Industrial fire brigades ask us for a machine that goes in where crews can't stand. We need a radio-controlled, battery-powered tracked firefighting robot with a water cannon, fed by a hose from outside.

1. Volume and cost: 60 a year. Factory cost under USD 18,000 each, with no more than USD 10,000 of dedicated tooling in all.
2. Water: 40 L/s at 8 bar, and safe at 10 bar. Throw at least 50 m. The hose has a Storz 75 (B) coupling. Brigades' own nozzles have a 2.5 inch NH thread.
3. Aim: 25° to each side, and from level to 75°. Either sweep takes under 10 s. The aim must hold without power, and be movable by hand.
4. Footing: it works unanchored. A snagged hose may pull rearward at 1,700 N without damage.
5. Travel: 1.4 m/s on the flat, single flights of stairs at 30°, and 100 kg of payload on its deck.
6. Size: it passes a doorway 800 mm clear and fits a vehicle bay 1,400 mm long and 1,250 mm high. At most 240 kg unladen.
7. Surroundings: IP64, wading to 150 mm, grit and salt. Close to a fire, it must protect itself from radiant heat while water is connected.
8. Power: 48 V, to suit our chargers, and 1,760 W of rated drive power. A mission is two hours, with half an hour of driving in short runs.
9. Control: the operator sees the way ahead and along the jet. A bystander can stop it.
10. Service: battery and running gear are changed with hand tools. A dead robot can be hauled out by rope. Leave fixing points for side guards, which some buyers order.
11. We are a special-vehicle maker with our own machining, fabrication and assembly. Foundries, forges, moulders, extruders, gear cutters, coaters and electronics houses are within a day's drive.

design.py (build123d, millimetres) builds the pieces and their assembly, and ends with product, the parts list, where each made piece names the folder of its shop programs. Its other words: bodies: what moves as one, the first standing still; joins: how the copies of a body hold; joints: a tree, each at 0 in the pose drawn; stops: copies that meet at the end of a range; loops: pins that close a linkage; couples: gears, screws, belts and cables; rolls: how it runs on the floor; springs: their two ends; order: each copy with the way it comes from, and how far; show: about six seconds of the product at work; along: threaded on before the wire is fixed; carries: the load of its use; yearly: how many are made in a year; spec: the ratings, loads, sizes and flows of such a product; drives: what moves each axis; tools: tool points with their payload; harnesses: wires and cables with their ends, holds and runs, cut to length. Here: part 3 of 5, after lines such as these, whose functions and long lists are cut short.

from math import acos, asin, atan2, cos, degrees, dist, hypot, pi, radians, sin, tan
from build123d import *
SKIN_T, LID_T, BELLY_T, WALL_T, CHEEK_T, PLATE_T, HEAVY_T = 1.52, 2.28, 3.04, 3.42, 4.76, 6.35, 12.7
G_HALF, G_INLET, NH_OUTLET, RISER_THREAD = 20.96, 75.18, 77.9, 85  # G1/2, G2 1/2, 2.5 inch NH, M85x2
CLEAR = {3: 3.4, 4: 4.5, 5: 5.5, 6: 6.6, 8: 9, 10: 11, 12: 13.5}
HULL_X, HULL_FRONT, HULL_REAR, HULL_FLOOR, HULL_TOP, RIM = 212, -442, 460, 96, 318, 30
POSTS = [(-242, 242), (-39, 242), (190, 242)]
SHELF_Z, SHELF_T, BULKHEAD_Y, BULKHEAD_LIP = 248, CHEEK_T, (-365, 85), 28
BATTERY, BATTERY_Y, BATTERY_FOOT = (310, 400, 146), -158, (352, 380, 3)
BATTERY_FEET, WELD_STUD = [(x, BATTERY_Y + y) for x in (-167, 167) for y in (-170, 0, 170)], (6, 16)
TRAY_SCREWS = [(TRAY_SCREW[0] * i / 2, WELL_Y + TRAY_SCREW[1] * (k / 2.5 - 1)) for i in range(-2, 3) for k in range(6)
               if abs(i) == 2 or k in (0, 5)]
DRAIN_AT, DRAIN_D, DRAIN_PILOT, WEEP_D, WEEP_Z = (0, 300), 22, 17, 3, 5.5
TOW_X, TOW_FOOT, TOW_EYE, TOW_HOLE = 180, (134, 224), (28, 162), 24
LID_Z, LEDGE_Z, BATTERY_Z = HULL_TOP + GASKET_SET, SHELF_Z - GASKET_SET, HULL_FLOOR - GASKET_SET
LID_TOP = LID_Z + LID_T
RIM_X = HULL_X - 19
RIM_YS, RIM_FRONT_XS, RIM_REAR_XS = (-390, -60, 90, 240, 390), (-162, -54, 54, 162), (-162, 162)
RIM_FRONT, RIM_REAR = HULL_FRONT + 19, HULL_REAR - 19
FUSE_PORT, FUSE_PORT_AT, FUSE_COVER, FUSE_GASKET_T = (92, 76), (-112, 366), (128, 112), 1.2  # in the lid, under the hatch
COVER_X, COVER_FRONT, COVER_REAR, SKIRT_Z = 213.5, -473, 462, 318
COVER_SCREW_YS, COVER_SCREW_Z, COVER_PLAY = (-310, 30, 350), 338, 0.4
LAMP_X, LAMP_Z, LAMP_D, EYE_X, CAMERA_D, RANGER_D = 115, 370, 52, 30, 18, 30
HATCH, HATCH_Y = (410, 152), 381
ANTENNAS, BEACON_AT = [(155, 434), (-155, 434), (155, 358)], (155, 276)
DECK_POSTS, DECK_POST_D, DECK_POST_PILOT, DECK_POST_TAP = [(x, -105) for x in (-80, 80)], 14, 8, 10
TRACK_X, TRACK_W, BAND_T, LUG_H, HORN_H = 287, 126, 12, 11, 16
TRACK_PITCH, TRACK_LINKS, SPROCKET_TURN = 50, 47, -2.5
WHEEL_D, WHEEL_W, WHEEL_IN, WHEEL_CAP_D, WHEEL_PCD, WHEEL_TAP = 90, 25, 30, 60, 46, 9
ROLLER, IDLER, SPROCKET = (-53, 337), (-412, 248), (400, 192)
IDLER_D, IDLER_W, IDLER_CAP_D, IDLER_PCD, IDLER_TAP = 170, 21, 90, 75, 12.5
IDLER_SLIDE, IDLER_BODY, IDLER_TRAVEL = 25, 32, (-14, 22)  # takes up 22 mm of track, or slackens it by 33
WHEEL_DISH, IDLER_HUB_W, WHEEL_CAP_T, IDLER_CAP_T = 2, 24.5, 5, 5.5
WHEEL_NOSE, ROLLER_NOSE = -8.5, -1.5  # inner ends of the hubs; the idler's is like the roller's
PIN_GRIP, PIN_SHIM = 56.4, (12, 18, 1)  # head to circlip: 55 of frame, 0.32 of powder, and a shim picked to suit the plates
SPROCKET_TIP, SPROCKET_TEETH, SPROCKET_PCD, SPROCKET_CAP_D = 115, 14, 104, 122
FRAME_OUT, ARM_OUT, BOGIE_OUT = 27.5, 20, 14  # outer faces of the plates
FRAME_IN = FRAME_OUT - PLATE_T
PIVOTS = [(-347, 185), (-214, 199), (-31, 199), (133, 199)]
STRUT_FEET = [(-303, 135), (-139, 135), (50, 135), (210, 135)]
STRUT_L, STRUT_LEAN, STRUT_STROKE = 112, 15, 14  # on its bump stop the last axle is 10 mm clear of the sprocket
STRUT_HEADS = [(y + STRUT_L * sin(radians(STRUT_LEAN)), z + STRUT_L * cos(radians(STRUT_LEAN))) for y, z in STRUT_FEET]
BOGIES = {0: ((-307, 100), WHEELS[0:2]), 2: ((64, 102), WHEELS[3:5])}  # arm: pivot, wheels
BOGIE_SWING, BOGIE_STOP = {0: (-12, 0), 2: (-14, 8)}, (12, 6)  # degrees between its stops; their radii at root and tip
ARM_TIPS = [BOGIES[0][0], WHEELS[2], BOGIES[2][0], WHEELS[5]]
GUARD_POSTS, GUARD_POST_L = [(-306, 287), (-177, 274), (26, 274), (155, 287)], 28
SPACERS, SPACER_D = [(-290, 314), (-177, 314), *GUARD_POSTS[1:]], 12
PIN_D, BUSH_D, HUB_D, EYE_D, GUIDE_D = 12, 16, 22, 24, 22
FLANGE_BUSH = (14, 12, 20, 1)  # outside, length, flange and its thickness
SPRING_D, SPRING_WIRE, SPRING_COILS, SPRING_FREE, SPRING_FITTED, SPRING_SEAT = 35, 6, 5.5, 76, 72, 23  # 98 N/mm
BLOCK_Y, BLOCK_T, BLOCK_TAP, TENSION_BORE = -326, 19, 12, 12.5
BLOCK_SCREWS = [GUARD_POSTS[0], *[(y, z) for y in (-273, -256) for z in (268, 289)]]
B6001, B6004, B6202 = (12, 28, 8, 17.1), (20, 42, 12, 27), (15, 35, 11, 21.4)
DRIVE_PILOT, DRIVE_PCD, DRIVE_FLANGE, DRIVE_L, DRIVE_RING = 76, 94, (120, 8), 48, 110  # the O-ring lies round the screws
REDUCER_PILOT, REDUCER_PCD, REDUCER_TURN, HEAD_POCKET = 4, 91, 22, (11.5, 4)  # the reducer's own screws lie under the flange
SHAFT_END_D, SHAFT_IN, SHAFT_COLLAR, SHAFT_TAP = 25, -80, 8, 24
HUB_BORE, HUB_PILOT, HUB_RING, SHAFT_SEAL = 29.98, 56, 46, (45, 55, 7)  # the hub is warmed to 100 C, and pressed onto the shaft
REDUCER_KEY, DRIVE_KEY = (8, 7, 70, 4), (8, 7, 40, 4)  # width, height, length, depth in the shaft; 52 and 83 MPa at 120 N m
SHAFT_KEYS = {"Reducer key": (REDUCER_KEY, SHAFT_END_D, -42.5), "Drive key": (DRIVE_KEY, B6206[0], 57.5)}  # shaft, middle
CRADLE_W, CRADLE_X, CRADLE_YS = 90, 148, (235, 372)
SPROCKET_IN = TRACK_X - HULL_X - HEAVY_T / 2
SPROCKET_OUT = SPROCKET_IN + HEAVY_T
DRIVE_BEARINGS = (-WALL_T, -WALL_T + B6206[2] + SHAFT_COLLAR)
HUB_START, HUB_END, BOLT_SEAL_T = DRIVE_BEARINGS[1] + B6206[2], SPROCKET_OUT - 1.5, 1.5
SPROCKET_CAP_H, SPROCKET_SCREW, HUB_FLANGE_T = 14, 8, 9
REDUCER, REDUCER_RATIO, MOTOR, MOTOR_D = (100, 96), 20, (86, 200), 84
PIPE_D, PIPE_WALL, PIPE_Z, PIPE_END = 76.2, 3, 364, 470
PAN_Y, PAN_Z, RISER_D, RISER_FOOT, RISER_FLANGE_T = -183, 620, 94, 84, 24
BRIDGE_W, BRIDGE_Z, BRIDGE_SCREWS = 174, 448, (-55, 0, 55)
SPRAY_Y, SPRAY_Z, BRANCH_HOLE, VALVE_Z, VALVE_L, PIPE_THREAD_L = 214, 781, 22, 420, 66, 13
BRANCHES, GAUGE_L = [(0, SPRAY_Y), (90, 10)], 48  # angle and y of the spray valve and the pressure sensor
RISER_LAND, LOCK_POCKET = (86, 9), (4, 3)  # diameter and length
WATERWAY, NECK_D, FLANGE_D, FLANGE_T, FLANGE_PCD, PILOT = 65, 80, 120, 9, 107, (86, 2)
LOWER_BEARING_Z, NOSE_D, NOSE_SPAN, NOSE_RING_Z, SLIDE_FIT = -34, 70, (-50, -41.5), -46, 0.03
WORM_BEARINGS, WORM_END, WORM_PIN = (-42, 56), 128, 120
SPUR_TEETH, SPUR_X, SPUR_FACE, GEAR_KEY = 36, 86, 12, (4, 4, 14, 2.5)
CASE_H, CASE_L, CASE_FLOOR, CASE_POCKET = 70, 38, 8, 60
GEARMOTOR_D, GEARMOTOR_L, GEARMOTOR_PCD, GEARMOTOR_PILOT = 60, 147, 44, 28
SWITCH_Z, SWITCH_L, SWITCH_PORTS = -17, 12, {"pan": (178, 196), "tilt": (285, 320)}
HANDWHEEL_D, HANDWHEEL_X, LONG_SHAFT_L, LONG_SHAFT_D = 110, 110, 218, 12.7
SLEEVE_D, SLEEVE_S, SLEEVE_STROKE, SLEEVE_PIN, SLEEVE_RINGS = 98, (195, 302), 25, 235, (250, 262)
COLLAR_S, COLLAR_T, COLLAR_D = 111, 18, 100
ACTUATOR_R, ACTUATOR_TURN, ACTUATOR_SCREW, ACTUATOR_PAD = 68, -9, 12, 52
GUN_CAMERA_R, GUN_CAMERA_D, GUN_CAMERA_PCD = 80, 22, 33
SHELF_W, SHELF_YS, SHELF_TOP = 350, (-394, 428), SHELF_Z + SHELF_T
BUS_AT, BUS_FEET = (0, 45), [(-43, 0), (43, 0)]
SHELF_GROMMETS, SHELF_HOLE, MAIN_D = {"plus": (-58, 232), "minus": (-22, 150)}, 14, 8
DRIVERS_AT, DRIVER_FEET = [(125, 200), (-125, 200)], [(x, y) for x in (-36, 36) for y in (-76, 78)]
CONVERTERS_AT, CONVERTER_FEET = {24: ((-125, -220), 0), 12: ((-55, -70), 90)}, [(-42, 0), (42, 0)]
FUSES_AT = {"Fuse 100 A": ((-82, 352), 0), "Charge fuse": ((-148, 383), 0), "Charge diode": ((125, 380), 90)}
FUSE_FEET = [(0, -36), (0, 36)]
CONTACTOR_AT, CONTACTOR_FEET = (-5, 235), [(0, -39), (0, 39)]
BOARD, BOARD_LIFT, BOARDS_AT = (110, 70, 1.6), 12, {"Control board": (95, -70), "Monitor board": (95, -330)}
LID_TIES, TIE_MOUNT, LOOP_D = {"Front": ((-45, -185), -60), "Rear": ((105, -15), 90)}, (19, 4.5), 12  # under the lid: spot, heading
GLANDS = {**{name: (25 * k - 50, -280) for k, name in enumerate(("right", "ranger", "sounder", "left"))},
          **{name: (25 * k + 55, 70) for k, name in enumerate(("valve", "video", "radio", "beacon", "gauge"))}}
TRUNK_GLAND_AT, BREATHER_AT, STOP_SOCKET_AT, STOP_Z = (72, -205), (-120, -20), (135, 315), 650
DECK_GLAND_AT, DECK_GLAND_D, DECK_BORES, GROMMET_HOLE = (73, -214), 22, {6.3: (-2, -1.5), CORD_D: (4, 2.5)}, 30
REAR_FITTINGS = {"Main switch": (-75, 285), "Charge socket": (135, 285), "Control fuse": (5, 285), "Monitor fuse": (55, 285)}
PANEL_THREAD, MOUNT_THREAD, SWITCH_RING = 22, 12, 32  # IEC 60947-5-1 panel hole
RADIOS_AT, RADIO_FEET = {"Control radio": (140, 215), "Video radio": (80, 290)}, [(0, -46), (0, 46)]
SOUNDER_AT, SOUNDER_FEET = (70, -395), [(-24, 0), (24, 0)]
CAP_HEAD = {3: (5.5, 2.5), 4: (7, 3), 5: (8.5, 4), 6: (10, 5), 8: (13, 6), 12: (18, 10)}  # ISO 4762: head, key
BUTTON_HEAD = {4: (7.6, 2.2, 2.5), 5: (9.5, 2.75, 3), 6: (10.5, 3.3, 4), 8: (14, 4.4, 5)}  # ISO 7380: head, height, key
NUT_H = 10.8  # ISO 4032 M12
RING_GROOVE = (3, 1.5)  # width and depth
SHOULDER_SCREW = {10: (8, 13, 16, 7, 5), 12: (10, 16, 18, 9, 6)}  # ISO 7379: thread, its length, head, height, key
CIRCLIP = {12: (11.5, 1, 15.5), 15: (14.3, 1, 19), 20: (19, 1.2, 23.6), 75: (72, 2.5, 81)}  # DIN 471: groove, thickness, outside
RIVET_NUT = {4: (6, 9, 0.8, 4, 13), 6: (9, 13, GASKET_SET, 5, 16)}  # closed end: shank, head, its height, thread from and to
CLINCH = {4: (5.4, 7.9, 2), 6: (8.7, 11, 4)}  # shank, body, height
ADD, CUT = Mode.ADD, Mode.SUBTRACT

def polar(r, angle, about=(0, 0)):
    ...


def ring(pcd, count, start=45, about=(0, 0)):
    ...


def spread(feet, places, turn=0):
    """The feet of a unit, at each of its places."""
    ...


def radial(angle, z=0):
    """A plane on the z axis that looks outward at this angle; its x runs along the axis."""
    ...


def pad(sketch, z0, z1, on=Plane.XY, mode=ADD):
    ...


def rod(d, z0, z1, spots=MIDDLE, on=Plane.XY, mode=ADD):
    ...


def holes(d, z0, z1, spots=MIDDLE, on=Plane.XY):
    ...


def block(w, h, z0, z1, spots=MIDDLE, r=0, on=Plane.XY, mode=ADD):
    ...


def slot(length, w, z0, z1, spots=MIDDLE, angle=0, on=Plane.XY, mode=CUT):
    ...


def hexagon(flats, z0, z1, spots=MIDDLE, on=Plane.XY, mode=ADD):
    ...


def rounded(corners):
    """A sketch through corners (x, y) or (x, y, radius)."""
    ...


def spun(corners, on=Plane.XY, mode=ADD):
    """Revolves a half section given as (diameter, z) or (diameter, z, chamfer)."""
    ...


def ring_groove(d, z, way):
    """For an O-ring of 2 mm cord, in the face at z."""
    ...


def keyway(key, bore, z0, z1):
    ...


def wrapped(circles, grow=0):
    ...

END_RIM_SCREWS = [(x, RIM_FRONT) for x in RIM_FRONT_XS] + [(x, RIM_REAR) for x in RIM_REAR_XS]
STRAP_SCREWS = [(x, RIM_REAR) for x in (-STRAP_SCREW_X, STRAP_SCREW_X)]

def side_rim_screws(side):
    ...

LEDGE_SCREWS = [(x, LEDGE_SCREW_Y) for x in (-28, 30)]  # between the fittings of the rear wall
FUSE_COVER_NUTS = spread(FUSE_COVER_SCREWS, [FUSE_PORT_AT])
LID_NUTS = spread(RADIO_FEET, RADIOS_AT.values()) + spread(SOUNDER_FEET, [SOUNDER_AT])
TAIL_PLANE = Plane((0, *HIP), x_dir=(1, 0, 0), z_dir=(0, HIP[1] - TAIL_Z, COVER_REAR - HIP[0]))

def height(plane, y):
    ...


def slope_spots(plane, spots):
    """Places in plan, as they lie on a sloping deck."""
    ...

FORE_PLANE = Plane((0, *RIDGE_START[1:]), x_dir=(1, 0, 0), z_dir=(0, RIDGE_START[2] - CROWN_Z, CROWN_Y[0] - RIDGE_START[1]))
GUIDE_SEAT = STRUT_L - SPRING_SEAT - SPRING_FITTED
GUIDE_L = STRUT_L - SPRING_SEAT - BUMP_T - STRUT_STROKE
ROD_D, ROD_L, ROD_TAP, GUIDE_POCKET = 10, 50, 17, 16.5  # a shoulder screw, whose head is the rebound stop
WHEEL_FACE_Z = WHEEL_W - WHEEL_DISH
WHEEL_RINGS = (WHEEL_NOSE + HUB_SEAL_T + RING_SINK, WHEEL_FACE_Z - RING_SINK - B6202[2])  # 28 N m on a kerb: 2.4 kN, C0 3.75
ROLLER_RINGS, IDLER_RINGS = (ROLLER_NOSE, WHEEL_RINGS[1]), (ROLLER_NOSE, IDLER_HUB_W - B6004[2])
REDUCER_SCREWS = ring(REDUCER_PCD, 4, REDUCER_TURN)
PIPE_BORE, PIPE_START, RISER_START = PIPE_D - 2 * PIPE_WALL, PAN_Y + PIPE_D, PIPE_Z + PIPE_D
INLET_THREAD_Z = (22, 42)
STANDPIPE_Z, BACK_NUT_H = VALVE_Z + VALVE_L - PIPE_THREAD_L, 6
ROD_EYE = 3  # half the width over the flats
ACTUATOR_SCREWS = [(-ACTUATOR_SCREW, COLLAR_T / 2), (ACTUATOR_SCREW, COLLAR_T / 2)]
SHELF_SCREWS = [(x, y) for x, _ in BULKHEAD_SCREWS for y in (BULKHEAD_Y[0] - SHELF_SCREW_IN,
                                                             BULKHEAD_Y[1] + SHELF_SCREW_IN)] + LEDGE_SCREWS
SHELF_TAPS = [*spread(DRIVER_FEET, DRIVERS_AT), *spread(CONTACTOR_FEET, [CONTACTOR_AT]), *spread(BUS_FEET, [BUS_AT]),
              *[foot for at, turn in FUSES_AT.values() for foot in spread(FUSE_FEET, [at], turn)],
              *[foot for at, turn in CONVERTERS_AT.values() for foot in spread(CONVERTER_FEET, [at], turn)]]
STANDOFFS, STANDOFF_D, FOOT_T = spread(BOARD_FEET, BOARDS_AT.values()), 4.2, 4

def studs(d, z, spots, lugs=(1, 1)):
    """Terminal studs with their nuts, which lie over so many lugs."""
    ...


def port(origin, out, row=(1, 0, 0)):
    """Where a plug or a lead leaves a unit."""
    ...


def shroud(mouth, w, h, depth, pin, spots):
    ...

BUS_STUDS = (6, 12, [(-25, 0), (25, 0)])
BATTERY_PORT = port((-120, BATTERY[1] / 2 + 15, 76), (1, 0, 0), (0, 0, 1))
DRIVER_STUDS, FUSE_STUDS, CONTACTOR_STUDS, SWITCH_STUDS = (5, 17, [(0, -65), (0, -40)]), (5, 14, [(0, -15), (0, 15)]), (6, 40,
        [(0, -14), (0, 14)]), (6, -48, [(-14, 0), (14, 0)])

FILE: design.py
FUSE_TERMINALS, PHASE_PITCH = [(-5, 0), (5, 0)], 8
PHASE_PORT, HALL_PORT, CAN_PORT = port((0, 74, 26), (0, 1, 0)), port((0, 74, 12), (0, 1, 0)), port((-30, -28, 22), (0, -1, 0))
AERIAL_PORTS, RADIO_PORT = [port((x, 46, 16), (0, 1, 0)) for x in (12, -12)], port((-14, -44, 16), (0, -1, 0))
CAMERA_PORTS = [port((x, -20, 32), (0, 0, 1)) for x in (-13, 13)]


def make_battery():
    high, grips = BATTERY[2], [(0, -150), (0, 150)]
    with BuildPart() as battery:
        block(*BATTERY[:2], 0, high, r=8)
        block(*BATTERY_FOOT[:2], 0, BATTERY_FOOT[2], r=6)
        for d, depth in ((7, BATTERY_FOOT[2]), (9, 1)):
            holes(d, 0, depth, spread(BATTERY_FEET, [(0, -BATTERY_Y)]))
        block(120, 60, high - 14, high, grips, 10, mode=CUT)
        block(120, 16, high - 8, high, grips)  # folding handles
        block(55, 30, -52, 0, on=BATTERY_PORT)  # SB175
    return battery.part


def make_minus_bar():
    with BuildPart() as bar:
        block(98, 22, 0, FOOT_T, r=4)
        block(68, 20, FOOT_T, BUS_STUDS[1] - 3, r=3)
        studs(*BUS_STUDS, (1, 4))
        holes(CLEAR[4], 0, FOOT_T, BUS_FEET)
    return bar.part


def make_motor_driver():
    with BuildPart() as driver:
        block(88, 168, 0, FOOT_T, r=5)
        block(86, 96, FOOT_T, 34, [(0, 23)], 4)
        block(30, 52, FOOT_T, 14, [(0, -51)], 3)
        studs(*DRIVER_STUDS)
        block(3 * PHASE_PITCH + 2, 12, -3, 0, r=1, on=PHASE_PORT)  # screw terminals
        shroud(HALL_PORT, 13.3, 7.3, 6, 0.7, [(x, y) for x in (-4.5, -1.5, 1.5, 4.5) for y in (-1.5, 1.5)])  # Micro-Fit 2x4
        shroud(CAN_PORT, 10.2, 6.1, 5, 0.7, [(x, 0) for x in (-2.5, 0, 2.5)])  # JST XH 3
        holes(CLEAR[4], 0, FOOT_T, DRIVER_FEET)
    return driver.part


def make_converter():
    with BuildPart() as converter:
        block(96, 24, 0, FOOT_T, r=5)
        block(72, 74, 0, 32, r=3)
        block(4, 74, 25, 32, [(x, 0) for x in range(-28, 29, 8)], mode=CUT)
        holes(CLEAR[4], 0, FOOT_T, CONVERTER_FEET)
    return converter.part


def make_fuse_holder(lugs=(1, 1)):
    with BuildPart() as holder:
        block(24, 84, 0, FOOT_T, r=4)
        block(22, 54, FOOT_T, 11, r=3)
        block(14, 14, 11, 19)
        studs(*FUSE_STUDS, lugs)
        holes(CLEAR[4], 0, FOOT_T, FUSE_FEET)
    return holder.part


def make_contactor():
    with BuildPart() as contactor:
        block(22, 90, 0, FOOT_T, r=6)
        spun([(0, 0), (56, 0), (56, 37, 2), (0, 37)])
        studs(*CONTACTOR_STUDS, (2, 3))
        holes(CLEAR[4], 0, FOOT_T, CONTACTOR_FEET)
    return contactor.part


def make_radio(aerials, cameras=()):
    with BuildPart() as radio:
        block(30, 104, 0, FOOT_T, r=5)
        block(52, 80, 0, 28, r=5)
        for mouth in (RADIO_PORT, *cameras):
            rod(10, -4, 0, on=mouth)  # M8 socket
        for mouth in AERIAL_PORTS[:aerials]:
            rod(6.35, -6, 0, on=mouth)  # SMA
        holes(CLEAR[4], 0, FOOT_T, RADIO_FEET)
    return radio.part


def make_sounder():
    with BuildPart() as sounder:
        block(60, 20, 0, FOOT_T, r=5)
        block(20, 18, FOOT_T, 20)
        rod(34, -10, 22, [(0, 32)], Plane.XZ)
        holes(26, 16, 22, [(0, 32)], Plane.XZ)
        holes(CLEAR[4], 0, FOOT_T, SOUNDER_FEET)
    return sounder.part


def make_main_switch():
    with BuildPart() as switch:
        spun([(0, -45), (52, -45, 2), (52, -BELLY_T), (PANEL_THREAD, -BELLY_T), (PANEL_THREAD, 10), (16, 10), (16, 16), (0, 16)])
        block(6, 20, 16, 31, r=2)
        ring_groove(SWITCH_RING, -BELLY_T, -1)
        studs(*SWITCH_STUDS)
    return switch.part


def make_stop_button():
    with BuildPart() as button:
        spun([(0, -24), (12, -24), (12, -14), (PANEL_THREAD, -14), (PANEL_THREAD, 0), (30, 0), (30, 8), (18, 8), (18, 16),
              (40, 16, 1), (40, 26, 4), (0, 27)])
    return button.part


def make_panel_fuse():
    with BuildPart() as holder:
        spun([(0, -36), (20, -36), (20, -14), (PANEL_THREAD, -14), (PANEL_THREAD, 0), (29, 0), (29, 3), (24, 3), (24, 22, 1.5),
              (0, 22)])
        block(8, 8, -44, -36, FUSE_TERMINALS, 1)
    return holder.part


def make_charge_socket():
    with BuildPart() as socket:
        spun([(0, -18), (PANEL_THREAD, -18), (PANEL_THREAD, 0), (30, 0), (30, 3), (26, 3), (26, 16, 1.5), (0, 16)])
    return socket.part


def make_stop_socket():  # M12
    with BuildPart() as socket:
        rod(16, -10, 0)
        hexagon(19, 0, 4)
        rod(13, 4, 14)
    return socket.part


def make_breather():
    with BuildPart() as breather:
        spun([(0, -9), (12, -9), (12, 0), (15, 0), (15, 7, 1.5), (0, 7)])
        hexagon(16, 0, 3)
    return breather.part


def make_headlight():
    with BuildPart() as lamp:
        spun([(0, -34), (44, -34, 3), (44, -14), (LAMP_D, -14), (LAMP_D, 0), (59, 0), (59, 3, 1), (54, 3), (53, 1.5), (0, 1.5)])
        for spot in [(0, 0), *ring(34, 6, 30)]:
            spun([(0, -3), (3, -3), (4, -5), (7, -5), (16, 1.5), (0, 1.5)], Plane((*spot, 0)), CUT)
    return lamp.part


def make_front_camera():
    with BuildPart() as camera:
        spun([(0, -28), (CAMERA_D, -28), (CAMERA_D, 0), (25, 0), (23, 4), (15, 4), (13, 2), (9, 3.5), (0, 4)])
    return camera.part


def make_range_sensor():
    with BuildPart() as sensor:
        spun([(0, -30), (RANGER_D, -30), (RANGER_D, 0), (39, 0), (39, 2, 0.5), (33, 2), (33, 5, 1), (0, 5)])
    return sensor.part


def make_beacon():
    with BuildPart() as beacon:
        spun([(0, -16), (PANEL_THREAD, -16), (PANEL_THREAD, 0), (34, 0), (34, 14, 1), (30, 14), (30, 28), (0, 28)])
        with Locations((0, 0, 28)):
            Sphere(15, arc_size1=0, align=(Align.CENTER, Align.CENTER, Align.MIN))
    return beacon.part


TAIL_SLOPE = degrees(atan2(TAIL_PLANE.z_dir.Y, TAIL_PLANE.z_dir.Z))
MOUNT_UPRIGHT, MOUNT_H = Plane((0, 0, 2), x_dir=(1, 0, 0), z_dir=(0, *polar(1, 90 + TAIL_SLOPE))), 31


def make_antenna_mount():
    with BuildPart() as mount:
        spun([(0, -12), (MOUNT_THREAD, -12), (MOUNT_THREAD, 0), (22, 0), (22, 5, 1.5), (0, 5)])
        spun([(0, 0), (16, 0), (16, MOUNT_H), (6, MOUNT_H), (6, MOUNT_H + 8), (0, MOUNT_H + 8)], MOUNT_UPRIGHT)
    return mount.part


def make_whip(length, wire, coil_d, coils):
    loading = [c for low, high in coils for c in ((wire, low - 5), (coil_d, low), (coil_d, high), (wire, high + 5))]
    with BuildPart() as whip:
        spun([(0, 10), (6, 10), (6, 0), (16, 0), (12, 23), (6, 24), (5, 48), (wire, 50), *loading, (wire, length - 9),
              (4.5, length - 8), (4.5, length), (0, length)])
    return whip.part


def make_gland(size, cable):
    with BuildPart() as gland:
        spun([(cable, -9), (size, -9), (size, 7), (size + 4, 7), (size + 4, 20, 4), (cable, 20)])
        hexagon(size + 4, 0, 4)
        holes(cable, 0, 4)
    return gland.part

def make_grommet(bores, hole, rim, t=SKIN_T):
    with BuildPart() as grommet:
        spun([(0, -t - 2), (hole + 3, -t - 2, 1), (hole + 3, -t), (hole, -t), (hole, 0), (rim, 0), (rim, 3, 1.5), (0, 3)])
        for d, spot in bores.items():
            holes(d, -t - 2, 3, [spot])
    return grommet.part


def make_pipe_elbow():
    with BuildPart() as elbow:
        with BuildSketch(Plane.XZ):
            Circle(PIPE_D / 2)
            Circle(PIPE_BORE / 2, mode=CUT)
        revolve(axis=Axis((0, 0, PIPE_D), (-1, 0, 0)), revolution_arc=90)
    return elbow.part


def make_hose_coupling():  # Storz 75 (B), 89 between the lugs
    with BuildPart() as coupling:
        spun([(G_INLET, 0), (88, 0, 1), (88, 20), (120, 28), (120, 48, 2), (75, 48), (WATERWAY, 24), (WATERWAY, 18), (G_INLET, 18)])
        block(8, 24, 48, 60, [(-48.5, 0), (48.5, 0)])
        block(4, 24, 55, 60, [(-54.5, 0), (54.5, 0)])
    return coupling.part


def make_pressure_sensor():
    with BuildPart() as sensor:
        hexagon(27, 0, 18)
        spun([(0, 18), (22, 18), (22, GAUGE_L - 6, 1), (12, GAUGE_L - 6), (12, GAUGE_L), (0, GAUGE_L)])  # M12 socket
        holes(G_HALF, 0, PIPE_THREAD_L + 1)
    return sensor.part


def make_spray_valve():
    with BuildPart() as valve:
        hexagon(30, 0, VALVE_L)
        rod(36, 0, 24, [(0, 40)], Plane.XZ)
        block(30, 32, 24, 58, [(0, 40)], 4, Plane.XZ)
        holes(13, 0, VALVE_L)
        holes(G_HALF, 0, PIPE_THREAD_L + 1)
        holes(G_HALF, VALVE_L - PIPE_THREAD_L - 1, VALVE_L)
    return valve.part


REDUCER_MID = -WALL_T - REDUCER[1] / 2
REDUCER_INPUT = Plane((REDUCER[0] / 2, 0, REDUCER_MID), x_dir=(0, 1, 0), z_dir=(1, 0, 0))
MOTOR_SCREWS = ring(98.4, 4)  # NEMA 34


def make_reducer_case():
    with BuildPart() as case:
        block(REDUCER[0], REDUCER[0], -WALL_T - REDUCER[1], -WALL_T, r=6)
        holes(DRIVE_PILOT, -WALL_T - REDUCER_PILOT - 0.5, -WALL_T)
        holes(6, -WALL_T - 15, -WALL_T, REDUCER_SCREWS)
        holes(40, SHAFT_IN - 10, -WALL_T)
        holes(8, -WALL_T - 18, -WALL_T, ring(DRIVE_PCD, 4))
        holes(24, -40, 0, on=REDUCER_INPUT)
        holes(73.1, -3, 0, on=REDUCER_INPUT)
        holes(6, -10, 0, MOTOR_SCREWS, REDUCER_INPUT)
    return case.part


def make_reducer_output():
    with BuildPart() as output:
        rod(39.9, SHAFT_IN - 10, -5.5)
        holes(SHAFT_END_D, SHAFT_IN - 4, 0)
        keyway(REDUCER_KEY, SHAFT_END_D, SHAFT_IN - 4, 0)
    return output.part


def make_reducer_input():
    with BuildPart() as pinion:
        rod(23.9, -29.5, -4)
        holes(14, -28, 0)
        block(9.3, 5, -28, 0, [(4.65, 0)], mode=CUT)
    return pinion.part


def make_drive_stator():
    with BuildPart() as stator:
        block(MOTOR[0], MOTOR[0], 0, 8, r=5)
        spun([(0, -2), (73, -2), (73, 8), (MOTOR_D, 8), (MOTOR_D, 150), (80, 150), (80, MOTOR[1], 3), (0, MOTOR[1])])
        holes(14.1, -2, 170)
        holes(CLEAR[6], 0, 8, MOTOR_SCREWS)
    return stator.part


def make_drive_rotor():
    with BuildPart() as rotor:
        rod(14.01, -27, 170)
        block(9, 5, -25, -7, [(4.5, 0)])
    return rotor.part


GEARMOTOR_PORT = port((0, -GEARMOTOR_D / 2 - 3, -60), (0, -1, 0))


def make_gearmotor_case():
    with BuildPart() as case:
        spun([(17.1, 3), (GEARMOTOR_PILOT - 0.1, 3), (GEARMOTOR_PILOT - 0.1, 0), (GEARMOTOR_D - 2, 0), (GEARMOTOR_D - 2, -50),
              (GEARMOTOR_D, -50),
              (GEARMOTOR_D, -GEARMOTOR_L, 4), (0, -GEARMOTOR_L), (0, -30), (17.1, -30)])
        holes(5, -10, 0, ring(GEARMOTOR_PCD, 4))
        rod(12, -5, 0, on=GEARMOTOR_PORT)  # M12 socket
    return case.part


def make_gearmotor_shaft():  # its gear slides on, and lies between the shoulder and the lid
    with BuildPart() as shaft:
        rod(17, -30, CASE_FLOOR + 0.3)
        rod(12 - SLIDE_FIT, 0, 32)
        block(7.5, GEAR_KEY[0], 14, 30, [(3.75, 0)])
    return shaft.part


def make_handwheel():
    with BuildPart() as wheel:
        with Locations((0, 0, 22)):
            Torus(HANDWHEEL_D / 2 - 7.5, 7.5)
        spun([(0, 0), (26, 0, 1), (30, 16), (30, 26, 2), (0, 26)])
        pad(Rot(0, 0, 125) * rounded([(-47, -7), (0, -17, 20), (47, -7), (47, 7), (0, 17, 20), (-47, 7)]), 17, 24)
        holes(12, 0, WORM_END - HANDWHEEL_X + 1)
        holes(4, -20, 20, on=radial(0, WORM_PIN - HANDWHEEL_X))
    return wheel.part


ACTUATOR_CAN, ACTUATOR_S = (4, -38), (84, 106, 188)
ACTUATOR_PORT = port((10, -51, ACTUATOR_S[0] + 3), (0, 0, -1))


def make_actuator_case():
    back, waist, front = ACTUATOR_S
    half = ACTUATOR_R - ACTUATOR_PAD
    with BuildPart() as case:
        block(2 * half, 38, waist, front, r=3)
        pad(wrapped([(*ACTUATOR_CAN, 20), (12, 16, 5), (-12, 16, 5)]), back + 6, waist)
        pad(wrapped([(3, -30, 16), (10, 13, 5), (-10, 13, 5)]), back - 4, back + 6)
        spun([(0, waist), (36, waist), (36, front - 4, 3), (14, front - 4), (14, front, 1), (0, front)], Plane((*ACTUATOR_CAN, 0)))
        rod(24, front, front + 4)
        rod(12, back - 16, back - 4)
        rod(6, 16, back - 16)
        rod(8, -3, 0, on=ACTUATOR_PORT)  # M8 socket
        holes(14.1, 135, front + 4)
        holes(CLEAR[4], -half, half, spread(ACTUATOR_SCREWS, [(0, COLLAR_S)]), Plane.YZ)
    return case.part


def make_actuator_rod():
    with BuildPart() as ram:
        spun([(0, 135 + SLEEVE_STROKE), (14, 135 + SLEEVE_STROKE), (14, SLEEVE_PIN + 8, 2), (0, SLEEVE_PIN + 8)])
        block(6, 20, SLEEVE_PIN - 8, SLEEVE_PIN + 8, [(-ROD_EYE - 3, 0), (ROD_EYE + 3, 0)], mode=CUT)
        holes(6.2, -10, 10, on=radial(0, SLEEVE_PIN))
    return ram.part


def make_actuator_knob():
    with BuildPart() as knob:
        spun([(0, -4), (18, -4), (20, -2), (33, -1, 3), (33, 10, 3), (16, 13), (14, 28), (6, 28), (6, 15), (0, 15)])
    return knob.part


def make_gun_camera():
    with BuildPart() as camera:
        spun([(0, -26), (12, -26), (12, -24), (GUN_CAMERA_D, -24, 1), (GUN_CAMERA_D, 0), (41, 0), (41, 3), (23, 3), (23, 22, 1),
              (17, 22), (16, 20), (0, 21)])
        holes(CLEAR[3], 0, 3, ring(GUN_CAMERA_PCD, 4))
    return camera.part


def make_limit_switch():
    with BuildPart() as switch:
        rod(8, -6, SWITCH_L)
        hexagon(11, 0, 3)
    return switch.part


CLIP_T, CLIP_BORE, CLIP_REACH = 0.8, 7, 13


def make_cable_clip():
    loop = [(CLIP_REACH, CLIP_T + CLIP_BORE / 2)]
    with BuildPart() as clip:
        block(CLIP_REACH + 7, 12, 0, CLIP_T, [(CLIP_REACH / 2 - 2.5, 0)], 1)
        rod(CLIP_BORE + 2 * CLIP_T - 0.1, -5, 5, loop, Plane.XZ)
        holes(CLIP_BORE - 0.1, -5, 5, loop, Plane.XZ)
        holes(8.4, 0, CLIP_T)
    return clip.part


def make_plug(d, length):
    with BuildPart() as plug:
        spun([(0, -length), (d, -length, 0.5), (d, 0), (d + 4, 0), (d + 4, 3, 0.5), (0, 3)])
        hexagon(d / 2, -1, 3, mode=CUT)
    return plug.part


# Standard parts

def make_cap_screw(d, length):
    head, key = CAP_HEAD[d]
    with BuildPart() as screw:
        spun([(0, -length), (d, -length, d / 10), (d, 0), (head, 0), (head, d, d / 10), (0, d)])
        hexagon(key, 0.45 * d, d, mode=CUT)
    return screw.part


def make_button_screw(d, length):
    head, high, key = BUTTON_HEAD[d]
    with BuildPart() as screw:
        spun([(0, -length), (d, -length, d / 10), (d, 0), (head, 0), (0.92 * head, 0.4 * high), (1.25 * key, high), (0, high)])
        hexagon(key, 0.4 * high, high, mode=CUT)
    return screw.part


def make_set_screw(d, length):
    with BuildPart() as screw:
        spun([(0, -length), (d, -length, 0.6), (d, 0), (0, 0)])
        hexagon(d / 2, -3, 0, mode=CUT)
    return screw.part


def make_dog_screw(d, length):  # ISO 4028
    point, reach = LOCK_POCKET
    with BuildPart() as screw:
        spun([(0, -length), (point - 0.05, -length), (point - 0.05, reach - length), (d, reach - length, 0.6), (d, 0), (0, 0)])
        hexagon(d / 2, -3, 0, mode=CUT)
    return screw.part


def make_grease_nipple():  # DIN 71412 A
    with BuildPart() as nipple:
        spun([(0, -5.5), (6, -5.5, 0.6), (6, 4), (4, 6), (6.5, 7.5), (6.5, 8.5), (4, 10.5), (0, 10.5)])
        hexagon(7, 0, 3)
    return nipple.part


def make_end_bolt():
    with BuildPart() as bolt:
        spun([(0, -25), (10, -25, 0.6), (10, 0), (0, 0)])
        hexagon(16, 0, 6.4)
    return bolt.part


def make_shoulder_screw(d, length):
    size, run, head, high, key = SHOULDER_SCREW[d]
    with BuildPart() as screw:
        spun([(0, -length - run), (size, -length - run, 0.6), (size, -length), (d - 0.04, -length, 0.3), (d - 0.04, 0), (head, 0),
              (head, high, 1), (0, high)])
        hexagon(key, 0.45 * high, high, mode=CUT)
    return screw.part


def make_nut(d, flats, high, collar=0):
    with BuildPart() as nut:
        hexagon(flats, 0, high)
        if collar:
            spun([(0, high), (flats - 1, high), (flats - 3, high + collar), (0, high + collar)])
        holes(d, 0, high + collar)
    return nut.part


def make_clinch_nut(d):
    shank, body, high = CLINCH[d]
    with BuildPart() as nut:
        spun([(d, -0.9), (shank, -0.9), (shank, 0), (body, 0), (body, high), (d, high)])
    return nut.part


def make_rivet_nut(d):
    shank, head, high, start, end = RIVET_NUT[d]
    with BuildPart() as nut:
        spun([(0, -end - 1.5), (shank, -end - 1.5, 0.6), (shank, 0), (head, 0), (head, high), (d + 0.8, high), (d + 0.8, -start),
              (d, -start), (d, -end), (0, -end)])
    return nut.part


def make_ring(bore, d, high):
    with BuildPart() as tube:
        rod(d, 0, high)
        if bore:
            holes(bore, 0, high)
    return tube.part


def make_flange_bush():  # ISO 3547
    d, length, flange_d, t = FLANGE_BUSH
    with BuildPart() as bush:
        spun([(PIN_D + 0.05, t - length), (d + 0.04, t - length, 0.5), (d + 0.04, 0), (flange_d, 0), (flange_d, t), (PIN_D + 0.05, t, 0.3)])
    return bush.part


def make_inner_ring(bearing):
    bore, _, width, land = bearing
    with BuildPart() as race:
        spun([(bore, 0, 0.3), (land, 0), (land, width), (bore, width, 0.3)])
    return race.part


def make_outer_ring(bearing):
    _, d, width, land = bearing
    with BuildPart() as race:
        spun([(land + 0.1, 0), (d, 0, 0.3), (d, width, 0.3), (land + 0.1, width)])
    return race.part


def make_circlip(d):
    groove, thick, outside = CIRCLIP[d]
    with BuildPart() as clip:
        add(make_ring(groove, outside, thick))
        block(outside, 2, 0, thick, [(outside / 2, 0)], mode=CUT)
    return clip.part


def make_o_ring(bore, cord):
    with BuildPart() as seal:
        Torus((bore + cord) / 2, cord / 2)
    return seal.part


def make_weld_stud():
    d, length = WELD_STUD
    with BuildPart() as stud:
        spun([(0, 0), (d + 1.5, 0), (d + 1.5, 0.8), (d, 0.8), (d, length, 0.5), (0, length)])
    return stud.part


def make_tie_mount():
    side, high = TIE_MOUNT
    with BuildPart() as mount:
        block(side, side, 0, 1.5, r=2)
        block(10, 6, 1.5, high)
        block(5, 6, 1.5, high - 1.4, mode=CUT)
    return mount.part


def make_key(key):
    with BuildPart() as feather:
        slot(key[2], key[0], 0, key[1], mode=ADD)
    return feather.part


# Layout: each copy's place and body, the joins, the joints and the order of assembly
# Screws in tapped holes take threadlocker, pipe threads take sealant, and the greased gear cases take liquid gasket.
# Tracks, running gear, final drives and the two small fuses are changed from outside, and the main switch's breaker is reset there.
# Each motor and switch of the monitor has its own plug. The battery is lowered through the belly on its tray.
# Main and charge fuse lie under the fuse cover, which is reached through the hatch, like the stop button's plug.
# For radios, valve and pressure sensor the monitor is unbolted and the cover lifts off; the riser flange stays on.
# For boards, drivers and track motors the lid then rises 200 mm on its leads, with the pipework, and is unplugged at the boards.

PLACES, BODIES = {}, {"hull": []}
JOINS, JOINTS, STOPS, LOOPS, COUPLES, SPRINGS, DRIVES = [], [], [], [], [], [], []
UP, LEFT, AFT = Vector(0, 0, 1), Vector(1, 0, 0), Vector(0, 1, 0)


def put(piece, plane=Plane.XY, body="hull"):
    PLACES.setdefault(piece, []).append(plane.location)
    name = f"{piece}-{len(PLACES[piece])}"
    BODIES.setdefault(body, []).append(name)
    return name


def at(plane, z=0, spot=(0, 0), way=1, turn=0):
    """A plane on another: at a spot and height of it, facing with or against it, and turned about its normal."""
    x, y = polar(1, turn)
    return Plane(plane.from_local_coords((*spot, z)), plane.x_dir * x + plane.y_dir * y, plane.z_dir * way)


def put_all(piece, plane, z, spots, way=1, body="hull"):
    return [put(piece, at(plane, z, spot, way), body) for spot in spots]


def join(how, first, *others):
    JOINS.extend([other, first, how] for other in others)


def hinge(name, on, plane, **more):
    JOINTS.append({"name": name, "type": "hinge", "on": on, "moves": name, "at": tuple(plane.origin), "axis": tuple(plane.z_dir),
                   **more})


class Bench:
    """The steps of one sub-assembly."""

    def __init__(self, name=None):
        self.name, self.steps = name, []

    def fit(self, copies, way=None, travel=60, **more):
        if isinstance(copies, Bench):
            self.steps.append({"group": copies.name, "steps": copies.steps})
            copies = "@" + copies.name
        move = {} if way is None else {"from": tuple(way), "travel": travel}
        self.steps.append({"put": [copies] if isinstance(copies, str) else list(copies), **move, **more})
        return copies


def bearing(size, plane, inner_body, outer_body):
    return [put(f"Inner ring {size}", plane, inner_body), put(f"Outer ring {size}", plane, outer_body)]


def set_rivet_nuts(bench, sheet, d, z, spots, way=1):
    join("crimp", sheet, *bench.fit(put_all(f"Rivet nut M{d}", Plane.XY, z, spots, way), UP * way, 25))


def lay_hull(line):
    belly = line.fit(put("Belly"))
    join("weld", belly, *line.fit(put_all("Motor cradle", Plane.XY, 0, [(side * CRADLE_X, 0) for side, _ in SIDES]), UP, 260))
    ledge = line.fit(put("Ledge"), path=[(0, -60, 0), (0, 0, 120)])
    join("weld", belly, ledge)
    bulkheads = line.fit([put("Bulkhead", at(Plane.XY, 0, (0, y), turn=turn)) for y, turn in zip(BULKHEAD_Y, (180, 0))], UP, 260)
    join("weld", belly, *bulkheads, line.fit(put("Drain boss", at(Plane.XY, HULL_FLOOR, DRAIN_AT)), UP, 260))
    join("weld", belly, *line.fit([put("Tow eye", at(Plane.YZ, x - HEAVY_T / 2, (HULL_REAR, 0))) for x in (-TOW_X, TOW_X)], AFT))
    nuts = [(belly, HULL_TOP, END_RIM_SCREWS + STRAP_SCREWS), (ledge, LEDGE_Z, LEDGE_SCREWS),
            (bulkheads[0], LEDGE_Z, SHELF_SCREWS[0:4:2]), (bulkheads[1], LEDGE_Z, SHELF_SCREWS[1:4:2])]
    for side, hand in SIDES:
        wall = line.fit(put(f"Hull side {hand}"), LEFT * side)
        pads, posts = (line.fit(put_all(piece, Plane.YZ, side * HULL_X, POSTS, side), LEFT * side)
                       for piece in ("Post pad", "Frame post"))
        join("weld", wall, belly, *bulkheads, *pads, *posts)
        for doubler, post in zip(pads, posts):
            join("weld", doubler, post)
        nuts.append((wall, HULL_TOP, side_rim_screws(side)))
    for sheet, z, spots in nuts:
        set_rivet_nuts(line, sheet, 6, z, spots)
    set_rivet_nuts(line, belly, 6, HULL_FLOOR, TRAY_SCREWS, -1)
    line.fit(put("Drain plug", at(Plane.XY, HULL_FLOOR, DRAIN_AT, -1)), -UP, 20)


def lay_drive(line, side, hand):
    out, body, rotor_body = LEFT * side, f"{hand} sprocket", f"{hand} rotor"
    axis, turned = (at(Plane.YZ, side * HULL_X, SPROCKET, side, 180 + turn) for turn in (0, SPROCKET_TURN))
    motor_axis = Plane(axis.location * REDUCER_INPUT.location)
    unit = Bench(f"{hand} gearmotor")
    _, output, pinion = unit.fit([put("Reducer case", axis), put("Reducer output", turned, body),
                                  put("Reducer input", motor_axis, rotor_body)])
    motor = unit.fit([put("Drive stator", motor_axis), put("Drive rotor", motor_axis, rotor_body)], -AFT)
    join("press", motor[1], pinion)  # k6, keyed
    unit.fit(put_all("Cap screw M6x16", motor_axis, 8, MOTOR_SCREWS), -AFT, 220)
    line.fit(unit, path=[(-side * 32, 0, 0), (0, -26, 0), (0, 0, 200)])
    line.fit(put_all("Button screw M6x16", axis, 0, REDUCER_SCREWS), out, 30)  # tightened with a centring plug in the pilot bore

    spindle, cartridge = Bench(f"{hand} spindle"), Bench(f"{hand} final drive")
    shaft = spindle.fit(put("Drive shaft", turned, body))
    housing = cartridge.fit(put("Drive housing", axis))
    for z, way in zip(DRIVE_BEARINGS, (-1, 1)):
        inner, outer = spindle.fit(bearing(6206, at(axis, z), body, "hull"), out * way, 110)
        join("press", shaft, inner)
        join("press", housing, outer)
    for piece, (key, d, z) in SHAFT_KEYS.items():
        seat = at(within(turned, radial(0, z)), d / 2 - key[3])
        join("press", shaft, spindle.fit(put(piece, seat, body), seat.z_dir, 20))
    cartridge.fit(spindle, -out, 120)
    join("press", housing, cartridge.fit(put("Shaft seal", at(axis, DRIVE_L - SHAFT_SEAL[2])), out))
    join("press", shaft, cartridge.fit(put("Sprocket hub", turned, body), out))  # the shaft's inner end stands on the anvil
    cartridge.fit(put("Hub O ring", at(axis, HUB_END - RING_GROOVE[1] / 2), body), out)
    cartridge.fit(put("End washer", at(axis, HUB_END), body), out)
    cartridge.fit(put("Bolt seal", at(axis, HUB_END + CHEEK_T), body), out)
    cartridge.fit(put("End bolt", at(axis, HUB_END + CHEEK_T + BOLT_SEAL_T), body), out)
    cartridge.fit(put("Housing O ring", at(axis, 0.75)), -out, 100)
    line.fit(cartridge, out, 120)  # the reducer's keyway is set level, which brings the hub's access holes over the screw holes
    line.fit(put_all("Sealing washer", axis, DRIVE_FLANGE[1], ring(DRIVE_PCD, 4)), out, 120)
    line.fit(put_all("Cap screw M8x25", axis, DRIVE_FLANGE[1] + 1, ring(DRIVE_PCD, 4)), out, 120)
    sprocket = line.fit(put("Sprocket", at(turned, SPROCKET_IN), body), out)
    line.fit(put("Sprocket cap", at(turned, SPROCKET_OUT), body), out)
    line.fit(put_all("Button screw M8x35", turned, SPROCKET_OUT + SPROCKET_CAP_H, ring(SPROCKET_PCD, 4, 10), body=body), out)
    hinge(body, "hull", at(Plane.YZ, side * (HULL_X + 16), SPROCKET))
    hinge(rotor_body, "hull", motor_axis)
    COUPLES.append({"follows": rotor_body, "drive": body, "ratio": REDUCER_RATIO, "between": [pinion, output], "unit": True})
    # 2.8 N m x 20 x 0.9 at 22 A. For a minute the driver gives 53 A: 2150 N from both tracks, for a loaded stair or a charged hose.
    # Long hose lines are laid dry. The driver holds the track to 1.6 m/s, and slows it to keep within 30 A from the battery.
    DRIVES.append({"joint": body, "by": motor, "rated": 50, "peak": 120, "speed": 830, "brake": True})
    return sprocket


# Bearing by name and sizes, its two places, the cap with its seat and thickness, and the cap's screws
SMALL_CAP = ("Road wheel cap", WHEEL_FACE_Z, WHEEL_CAP_T, WHEEL_PCD, "Button screw M4x12")
HUBS = {"Road wheel": (6202, B6202, WHEEL_RINGS, *SMALL_CAP), "Return roller": (6202, B6202, ROLLER_RINGS, *SMALL_CAP),
        "Idler": (6004, B6004, IDLER_RINGS, "Idler cap", IDLER_HUB_W, IDLER_CAP_T, IDLER_PCD, "Button screw M5x16")}


def lay_wheels(bench, piece, name, carrier, centre, axle_copy):
    """A pair of wheels on one fixed axle. The road wheels wade, so they have a lip seal on the inner side as well."""
    number, size, rings, cap, face, cap_t, pcd, screw = HUBS[piece]
    for way in (-1, 1):
        seat, pressed = at(centre, way * WHEEL_IN, way=way), Bench(f"{name} {'ab'[way > 0]}")
        wheel = pressed.fit(put(piece, seat, name))
        for z, side in zip(rings, (-1, 1)):
            _, outer = pressed.fit(bearing(number, at(seat, z), carrier, name), seat.z_dir * side, 30)
            join("press", wheel, outer)
        if piece == "Road wheel":
            join("press", wheel, pressed.fit(put("Hub seal", at(seat, WHEEL_NOSE), name), -seat.z_dir, 15))
        bench.fit(pressed, seat.z_dir, 45)
        join("snap", axle_copy, bench.fit(put(f"Circlip {size[0]}", at(seat, rings[1] + size[2]), carrier), seat.z_dir, 15))
        bench.fit(put(cap, at(seat, face), name), seat.z_dir, 15)
        bench.fit(put_all(screw, seat, face + cap_t, ring(pcd, 4), body=name), seat.z_dir, 20)
    hinge(name, carrier, centre)
    return name, wheel


def lay_link(name, cheek, hub, middle, pivot, axles, outside):
    """An arm or a bogie: two cheeks MIG welded on their inner faces to a hub and the axles.
    It turns on two dry bushes, whose flanges take the thrust."""
    bench = Bench(name)
    first = bench.fit(put(cheek, at(middle, -outside), name))
    rounds = bench.fit([put(hub, at(middle, 0, pivot), name), *put_all("Wheel axle", middle, 0, axles, body=name)], LEFT, 120)
    second = bench.fit(put(cheek, at(middle, outside - CHEEK_T), name), LEFT)
    join("weld", first, *rounds)
    join("weld", second, *rounds)
    for way in (-1, 1):
        join("press", rounds[0], bench.fit(put("Flange bush", at(middle, way * outside, pivot, way), name), LEFT * way, 20))
    return bench, first, rounds[1:]


def lay_strut(arm, middle, k):
    foot, head = at(middle, 0, STRUT_FEET[k]), at(middle, 0, STRUT_HEADS[k])
    way = (head.origin - foot.origin).normalized()
    rod_plane, guide_body, rod_body, bench = Plane(foot.origin, LEFT, way), f"{arm} guide", f"{arm} rod", Bench(f"{arm} strut")
    eye = bench.fit(put("Spring eye", rod_plane, rod_body))
    join("press", eye, bench.fit(put("Short bush", foot, rod_body), LEFT))
    bump = bench.fit(put("Bump stop", at(rod_plane, SPRING_SEAT), rod_body), way)
    spring = bench.fit(put("Spring", at(rod_plane, SPRING_SEAT)), way)
    guide = bench.fit(put("Spring guide", Plane(head.origin, LEFT, -way), guide_body), way)
    plunger = bench.fit(put("Strut rod", at(rod_plane, SPRING_SEAT + ROD_L), rod_body), way, 120)
    join("press", plunger, bump)
    join("press", guide, bench.fit(put("Long bush", head, guide_body), LEFT))
    hinge(guide_body, "hull", head)
    JOINTS.append({"name": rod_body, "type": "slide", "on": guide_body, "moves": rod_body,
                   "at": tuple(head.origin - way * (GUIDE_L - 10)),
                   "axis": tuple(way), "range": [0, STRUT_STROKE]})
    LOOPS.append({"between": [rod_body, arm], "at": tuple(foot.origin), "axis": (1, 0, 0)})
    SPRINGS.append({"copy": spring, "from": [rod_body, tuple(foot.origin + way * SPRING_SEAT)],
                    "to": [guide_body, tuple(head.origin - way * GUIDE_SEAT)]})
    STOPS.extend([{"joint": arm, "at": 0, "between": [plunger, guide]}, {"joint": arm, "at": arm_swing(k),
            "between": [bump, guide]}])
    return bench


def arm_swing(k):
    """Degrees that an arm rises until its bump stop meets the guide."""
    a, b = dist(PIVOTS[k], STRUT_FEET[k]), dist(PIVOTS[k], STRUT_HEADS[k])
    wide, shut = (degrees(acos((a * a + b * b - c * c) / (2 * a * b))) for c in (STRUT_L, STRUT_L - STRUT_STROKE))
    return round(wide - shut - 0.05, 1)


def lay_running_gear(line, side, hand, sprocket):
    middle, out, frame = at(Plane.YZ, side * TRACK_X), LEFT * side, Bench(f"{hand} track frame")
    track = put("Track", middle)

    def pin(spots, half, body):
        frame.fit(put_all(f"Shoulder screw {2 * half:g}", middle, side * half, spots, side, body), out, 90)
        frame.fit(put_all("Lock nut M10", middle, -side * half, spots, -side, body), -out, 30)

    def screw_plate(way):
        posts, face = GUARD_POSTS if way == side else [], way * FRAME_OUT
        frame.fit(put_all("Cap screw M6x16", middle, face, [s for s in SPACERS + BLOCK_SCREWS if s not in posts], way), LEFT * way, 30)
        if posts:
            frame.fit(put_all("Guard post", middle, face, posts, way), out, 30)
            frame.fit(put_all("Cap screw M6x45", middle, face + way * GUARD_POST_L, posts, way), out)

    # A hex key through a window of the track turns the screw, which thrusts on two jammed nuts and runs the idler along its slots.
    idler_centre, tensioner = at(middle, 0, IDLER), Bench(f"{hand} tensioner")
    along = Plane((side * TRACK_X, BLOCK_Y, IDLER[1]), LEFT, AFT)
    idler_axle = tensioner.fit(put("Idler axle", idler_centre))
    tensioner.fit(put("Tension screw", at(along, IDLER[0] - BLOCK_Y - IDLER_BODY / 2 + IDLER_TRAVEL[0], way=-1)), -AFT, 170)
    for jammed in (NUT_H, 0):
        tensioner.fit(put("Nut M12", at(along, -BLOCK_T / 2 - jammed, way=-1)), AFT)
    tensioner.fit(put("Tension block", middle), AFT)
    tensioner.fit(put("Lock nut M12", at(along, BLOCK_T / 2)), AFT)
    frame.fit(put("Frame plate", at(middle, -FRAME_OUT)))
    frame.fit(tensioner, LEFT)
    roller_axle = put("Roller axle", at(middle, 0, ROLLER))
    frame.fit([roller_axle, *put_all("Plate spacer", middle, 0, SPACERS), *put_all("Post spacer", middle, 0, POSTS)], LEFT)
    screw_plate(-1)
    frame.fit(put("Frame plate", at(middle, FRAME_IN)), LEFT)
    screw_plate(1)

    stations, bogies = [], []
    for k, pivot in reversed(list(enumerate(PIVOTS))):
        arm, own = f"{hand} arm {k + 1}", [] if k in BOGIES else [ARM_TIPS[k]]
        bench, cheek, axles = lay_link(arm, f"Arm cheek {k + 1}", "Arm hub", middle, pivot, own, ARM_OUT)
        hinge(arm, "hull", at(middle, 0, pivot), range=[0, arm_swing(k)])
        frame.fit(lay_strut(arm, middle, k), -UP, 100)
        frame.fit(bench, -UP, 220)
        if k == 0:
            flat_pin = frame.fit(put("Pivot pin", at(middle, 0, pivot, side)), out, 90)
            frame.fit(put("Pin shim", at(middle, -side * (FRAME_OUT + 0.2), pivot, -side)), -out, 15)
            join("snap", flat_pin, frame.fit(put("Circlip 12", at(middle, side * (FRAME_OUT - PIN_GRIP), pivot, -side)), -out, 15))
        pin([STRUT_HEADS[k]] + [pivot] * (k > 0), FRAME_OUT, "hull")
        carrier = arm
        if k in BOGIES:
            carrier, own = f"{hand} bogie {k // 2 + 1}", BOGIES[k][1]
            bench, _, axles = lay_link(carrier, f"Bogie cheek {k // 2 + 1}", "Bogie hub", middle, ARM_TIPS[k], own, BOGIE_OUT)
            bogies.append((bench, ARM_TIPS[k], arm))
            # Track and ground hold its lower wheel up, so a bogie rocks as its arm rises.
            hinge(carrier, arm, at(middle, 0, ARM_TIPS[k]), range=list(BOGIE_SWING[k]), after={arm: arm_swing(k)}, holds_by="load")
            STOPS.extend({"joint": carrier, "at": swing, "between": [copy, cheek]} for swing, copy in zip(BOGIE_SWING[k], axles))
        pin([STRUT_FEET[k]], ARM_OUT, arm)
        stations = [(carrier, at(middle, 0, spot), copy) for spot, copy in zip(own, axles)] + stations
    for bench, pivot, arm in bogies:
        frame.fit(bench, -UP)
        pin([pivot], ARM_OUT, arm)
    wheels = [lay_wheels(frame, "Road wheel", f"{hand} wheel {k + 1}", *station) for k, station in enumerate(stations)]
    wheels.append(lay_wheels(frame, "Return roller", f"{hand} roller", "hull", at(middle, 0, ROLLER), roller_axle))
    wheels.append(lay_wheels(frame, "Idler", f"{hand} idler", "hull", idler_centre, idler_axle))
    COUPLES.extend({"follows": name, "drive": f"{hand} sprocket", "between": [wheel, sprocket], "belt": track} for name,
                   wheel in wheels)
    line.fit(frame, out, 150)
    line.fit(put_all("Cap screw M12x80", middle, side * FRAME_OUT, POSTS, side), out, 100)
    line.fit(track, in_place="wound")  # it is endless, and is levered on with the idler run back and the sprocket loose


def shelf_plane(spot, turn=0):
    return at(Plane.XY, SHELF_TOP, spot, turn=turn)


REAR_WALL = Plane((0, HULL_REAR, 0), LEFT, -AFT)


def lay_fitting(line, piece):
    line.fit(put(piece, at(REAR_WALL, 0, REAR_FITTINGS[piece], -1)), AFT)
    line.fit(put("Panel nut M22", at(REAR_WALL, BELLY_T, REAR_FITTINGS[piece])), path=[(0, -60, 0), (0, 0, 160)])

def lay_electrics(line):
    lay_fitting(line, "Charge socket")
    bench = Bench("electronics shelf")
    shelf = bench.fit(put("Shelf", at(Plane.XY, SHELF_Z)))
    join("press", shelf, *bench.fit(put_all("Standoff", Plane.XY, SHELF_Z, STANDOFFS), -UP, 20))
    join("snap", shelf, *bench.fit(put_all("Shelf grommet", Plane.XY, SHELF_TOP, SHELF_GROMMETS.values()), UP, 20))
    bench.fit([*[put("Motor driver", shelf_plane(spot)) for spot in DRIVERS_AT], put("Contactor", shelf_plane(CONTACTOR_AT)),
               put("Minus bar", shelf_plane(BUS_AT)), *[put(piece, shelf_plane(*place)) for piece, place in FUSES_AT.items()],
               *[put(f"Converter {volts} V", shelf_plane(*place)) for volts, place in CONVERTERS_AT.items()]], UP)
    bench.fit(put_all("Button screw M4x8", Plane.XY, SHELF_TOP + FOOT_T, SHELF_TAPS), UP)
    bench.fit([put(board, at(Plane.XY, SHELF_Z + BOARD_LIFT, spot)) for board, spot in BOARDS_AT.items()], UP)
    bench.fit(put_all("Cap screw M3x8", Plane.XY, SHELF_Z + BOARD_LIFT + BOARD[2], STANDOFFS), UP)
    line.fit(bench, UP, 120)
    line.fit(put_all("Cap screw M6x18", Plane.XY, SHELF_TOP, SHELF_SCREWS), UP, 90)
    for piece in ("Control fuse", "Monitor fuse"):
        lay_fitting(line, piece)
    switch = at(REAR_WALL, 0, REAR_FITTINGS["Main switch"], -1)
    bench = Bench("main switch")
    bench.fit(put("Main switch", switch))
    bench.fit(put("Switch O ring", at(switch, -BELLY_T - RING_GROOVE[1] / 2)), AFT)
    line.fit(bench, path=[(0, -35, 0), (0, 0, 16), (25, -28, 0), (0, 0, 70)])
    line.fit(put("Panel nut M22", switch), AFT)

    line.fit(put("Lid gasket", at(Plane.XY, HULL_TOP)), UP, 20)
    bench = Bench("lid")
    lid = bench.fit(put("Lid"))
    for side, _ in SIDES:
        nuts = put_all("Clinch nut M6", Plane.YZ, side * (COVER_X - LID_T - COVER_PLAY), [(y, COVER_SCREW_Z)
                for y in COVER_SCREW_YS], -side)
        join("press", lid, *bench.fit(nuts, LEFT * -side, 15))
    for piece, size, spots in (("Gland M12", 12, GLANDS.values()), ("Breather", 12, [BREATHER_AT]),
                               ("Gland M16", 16, [TRUNK_GLAND_AT]), ("Stop socket", 16, [STOP_SOCKET_AT])):
        bench.fit(put_all(piece, Plane.XY, LID_TOP, spots), UP, 20)
        bench.fit(put_all(f"Gland nut M{size}", Plane.XY, LID_Z, spots, -1), -UP, 20)
    set_rivet_nuts(bench, lid, 4, LID_TOP, LID_NUTS + FUSE_COVER_NUTS)
    join("glue", lid, *bench.fit([put("Tie mount", at(Plane.XY, LID_Z, spot, -1, turn)) for spot, turn in LID_TIES.values()], -UP, 20))
    heads = LID_TOP + RIVET_NUT[4][2]
    bench.fit([put(piece, at(Plane.XY, heads, spot)) for piece, spot in {**RADIOS_AT, "Sounder": SOUNDER_AT}.items()], UP)
    bench.fit(put_all("Button screw M4x16", Plane.XY, heads + FOOT_T, LID_NUTS), UP)
    join("glue", lid, bench.fit(put("Fuse gasket", at(Plane.XY, LID_TOP, FUSE_PORT_AT)), UP, 20))
    bench.fit(put("Fuse cover", at(Plane.XY, heads, FUSE_PORT_AT)), UP, 20)
    bench.fit(put_all("Button screw M4x12", Plane.XY, heads + LID_T, FUSE_COVER_NUTS), UP, 20)
    line.fit(bench, UP)
    line.fit(put_all("Cap screw M6x16", Plane.XY, LID_TOP, END_RIM_SCREWS + [(x, y) for x in (-RIM_X, RIM_X) for y in RIM_YS]), UP)


def lay_battery(line):
    """The pack goes in last, from below, with the robot on blocks. It is plugged in before the tray is jacked home."""
    bench = Bench("battery")
    tray = bench.fit(put("Battery tray", at(Plane.XY, BATTERY_Z - BELLY_T)))
    join("weld", tray, *bench.fit(put_all("Weld stud", Plane.XY, BATTERY_Z, BATTERY_FEET), UP, 20))
    join("glue", tray, bench.fit(put("Tray gasket", at(Plane.XY, BATTERY_Z)), UP, 20))
    bench.fit(put("Battery", at(Plane.XY, BATTERY_Z, (0, BATTERY_Y))), UP, 30)
    bench.fit(put_all("Lock nut M6", Plane.XY, BATTERY_Z + BATTERY_FOOT[2], BATTERY_FEET), UP, 20)
    line.fit(bench, -UP, 155)
    line.fit(put_all("Button screw M6x18", Plane.XY, BATTERY_Z - BELLY_T, TRAY_SCREWS, -1), -UP, 25)


PIPE_PLANE = Plane((0, 0, PIPE_Z), UP, AFT)


def lay_pipework(line):
    bench = Bench("pipework")  # TIG welded
    pipe = bench.fit(put("Feed pipe", PIPE_PLANE))
    elbow = bench.fit(put("Pipe elbow", at(Plane.XY, PIPE_Z, (0, PIPE_START))), -AFT)
    inlet = bench.fit(put("Inlet nipple", at(PIPE_PLANE, PIPE_END)), AFT)
    seats = [at(within(PIPE_PLANE, radial(*branch)), VALVE_Z - PIPE_Z) for branch in BRANCHES]
    nipples = [bench.fit(put("Branch nipple", seat), seat.z_dir) for seat in seats]
    strap = bench.fit(put("Pipe strap", at(Plane.XY, 0, (0, RIM_REAR), turn=90)), UP, 100)
    stand = Bench("monitor stand")
    bridge = stand.fit(put("Bridge", at(Plane.XY, 0, (0, PAN_Y), turn=90)))
    riser = stand.fit(put("Riser", at(Plane.XY, 0, (0, PAN_Y))), UP)  # tacked with its flange screwed home and clocked in the jig
    join("weld", bridge, *stand.fit(put_all("Deck post", Plane.XY, BRIDGE_Z + CHEEK_T, DECK_POSTS), UP))
    collar = Plane((0, PAN_Y, height(FORE_PLANE, PAN_Y) - SKIN_T), LEFT, FORE_PLANE.z_dir)
    join("weld", riser, stand.fit(put("Riser collar", at(collar, -SKIN_T / 2)), UP, 120))
    bench.fit(stand, UP, 150)
    join("weld", pipe, elbow, inlet, *nipples, strap)
    join("weld", riser, bridge, elbow)
    bench.fit(put("Spray valve", at(Plane.XY, VALVE_Z, (0, SPRAY_Y))), UP)
    bench.fit(put("Standpipe", at(Plane.XY, STANDPIPE_Z, (0, SPRAY_Y))), UP)
    bench.fit(put("Pressure sensor", seats[1]), seats[1].z_dir)
    bench.fit(put("Hose coupling", at(PIPE_PLANE, PIPE_END + INLET_THREAD_Z[1] - 18, turn=90)), AFT)
    line.fit(bench, UP, 100)
    line.fit(put_all("Cap screw M6x18", Plane.XY, LID_TOP + CHEEK_T, [(x, PAN_Y + y) for x in (-RIM_X, RIM_X)
            for y in BRIDGE_SCREWS])
             + put_all("Cap screw M6x16", Plane.XY, LID_TOP + BELLY_T, STRAP_SCREWS), UP)


HATCH_PLANE = at(TAIL_PLANE, SKIN_T, *slope_spots(TAIL_PLANE, [(0, HATCH_Y)]))
MOUNT_PLANES = [at(TAIL_PLANE, 2 * SKIN_T, spot) for spot in slope_spots(TAIL_PLANE, ANTENNAS)]
BEACON_PLANE = at(TAIL_PLANE, SKIN_T, *slope_spots(TAIL_PLANE, [BEACON_AT]))
DECK_GLAND_PLANE = at(FORE_PLANE, SKIN_T, *slope_spots(FORE_PLANE, [DECK_GLAND_AT]))


def other_side(plane):
    """Where a flat panel lies when it is turned over for the right side."""
    origin, x, z = (Vector(-v.X, v.Y, v.Z) for v in (plane.origin + plane.z_dir * SKIN_T, plane.x_dir, -plane.z_dir))
    return Plane(origin, x, z)
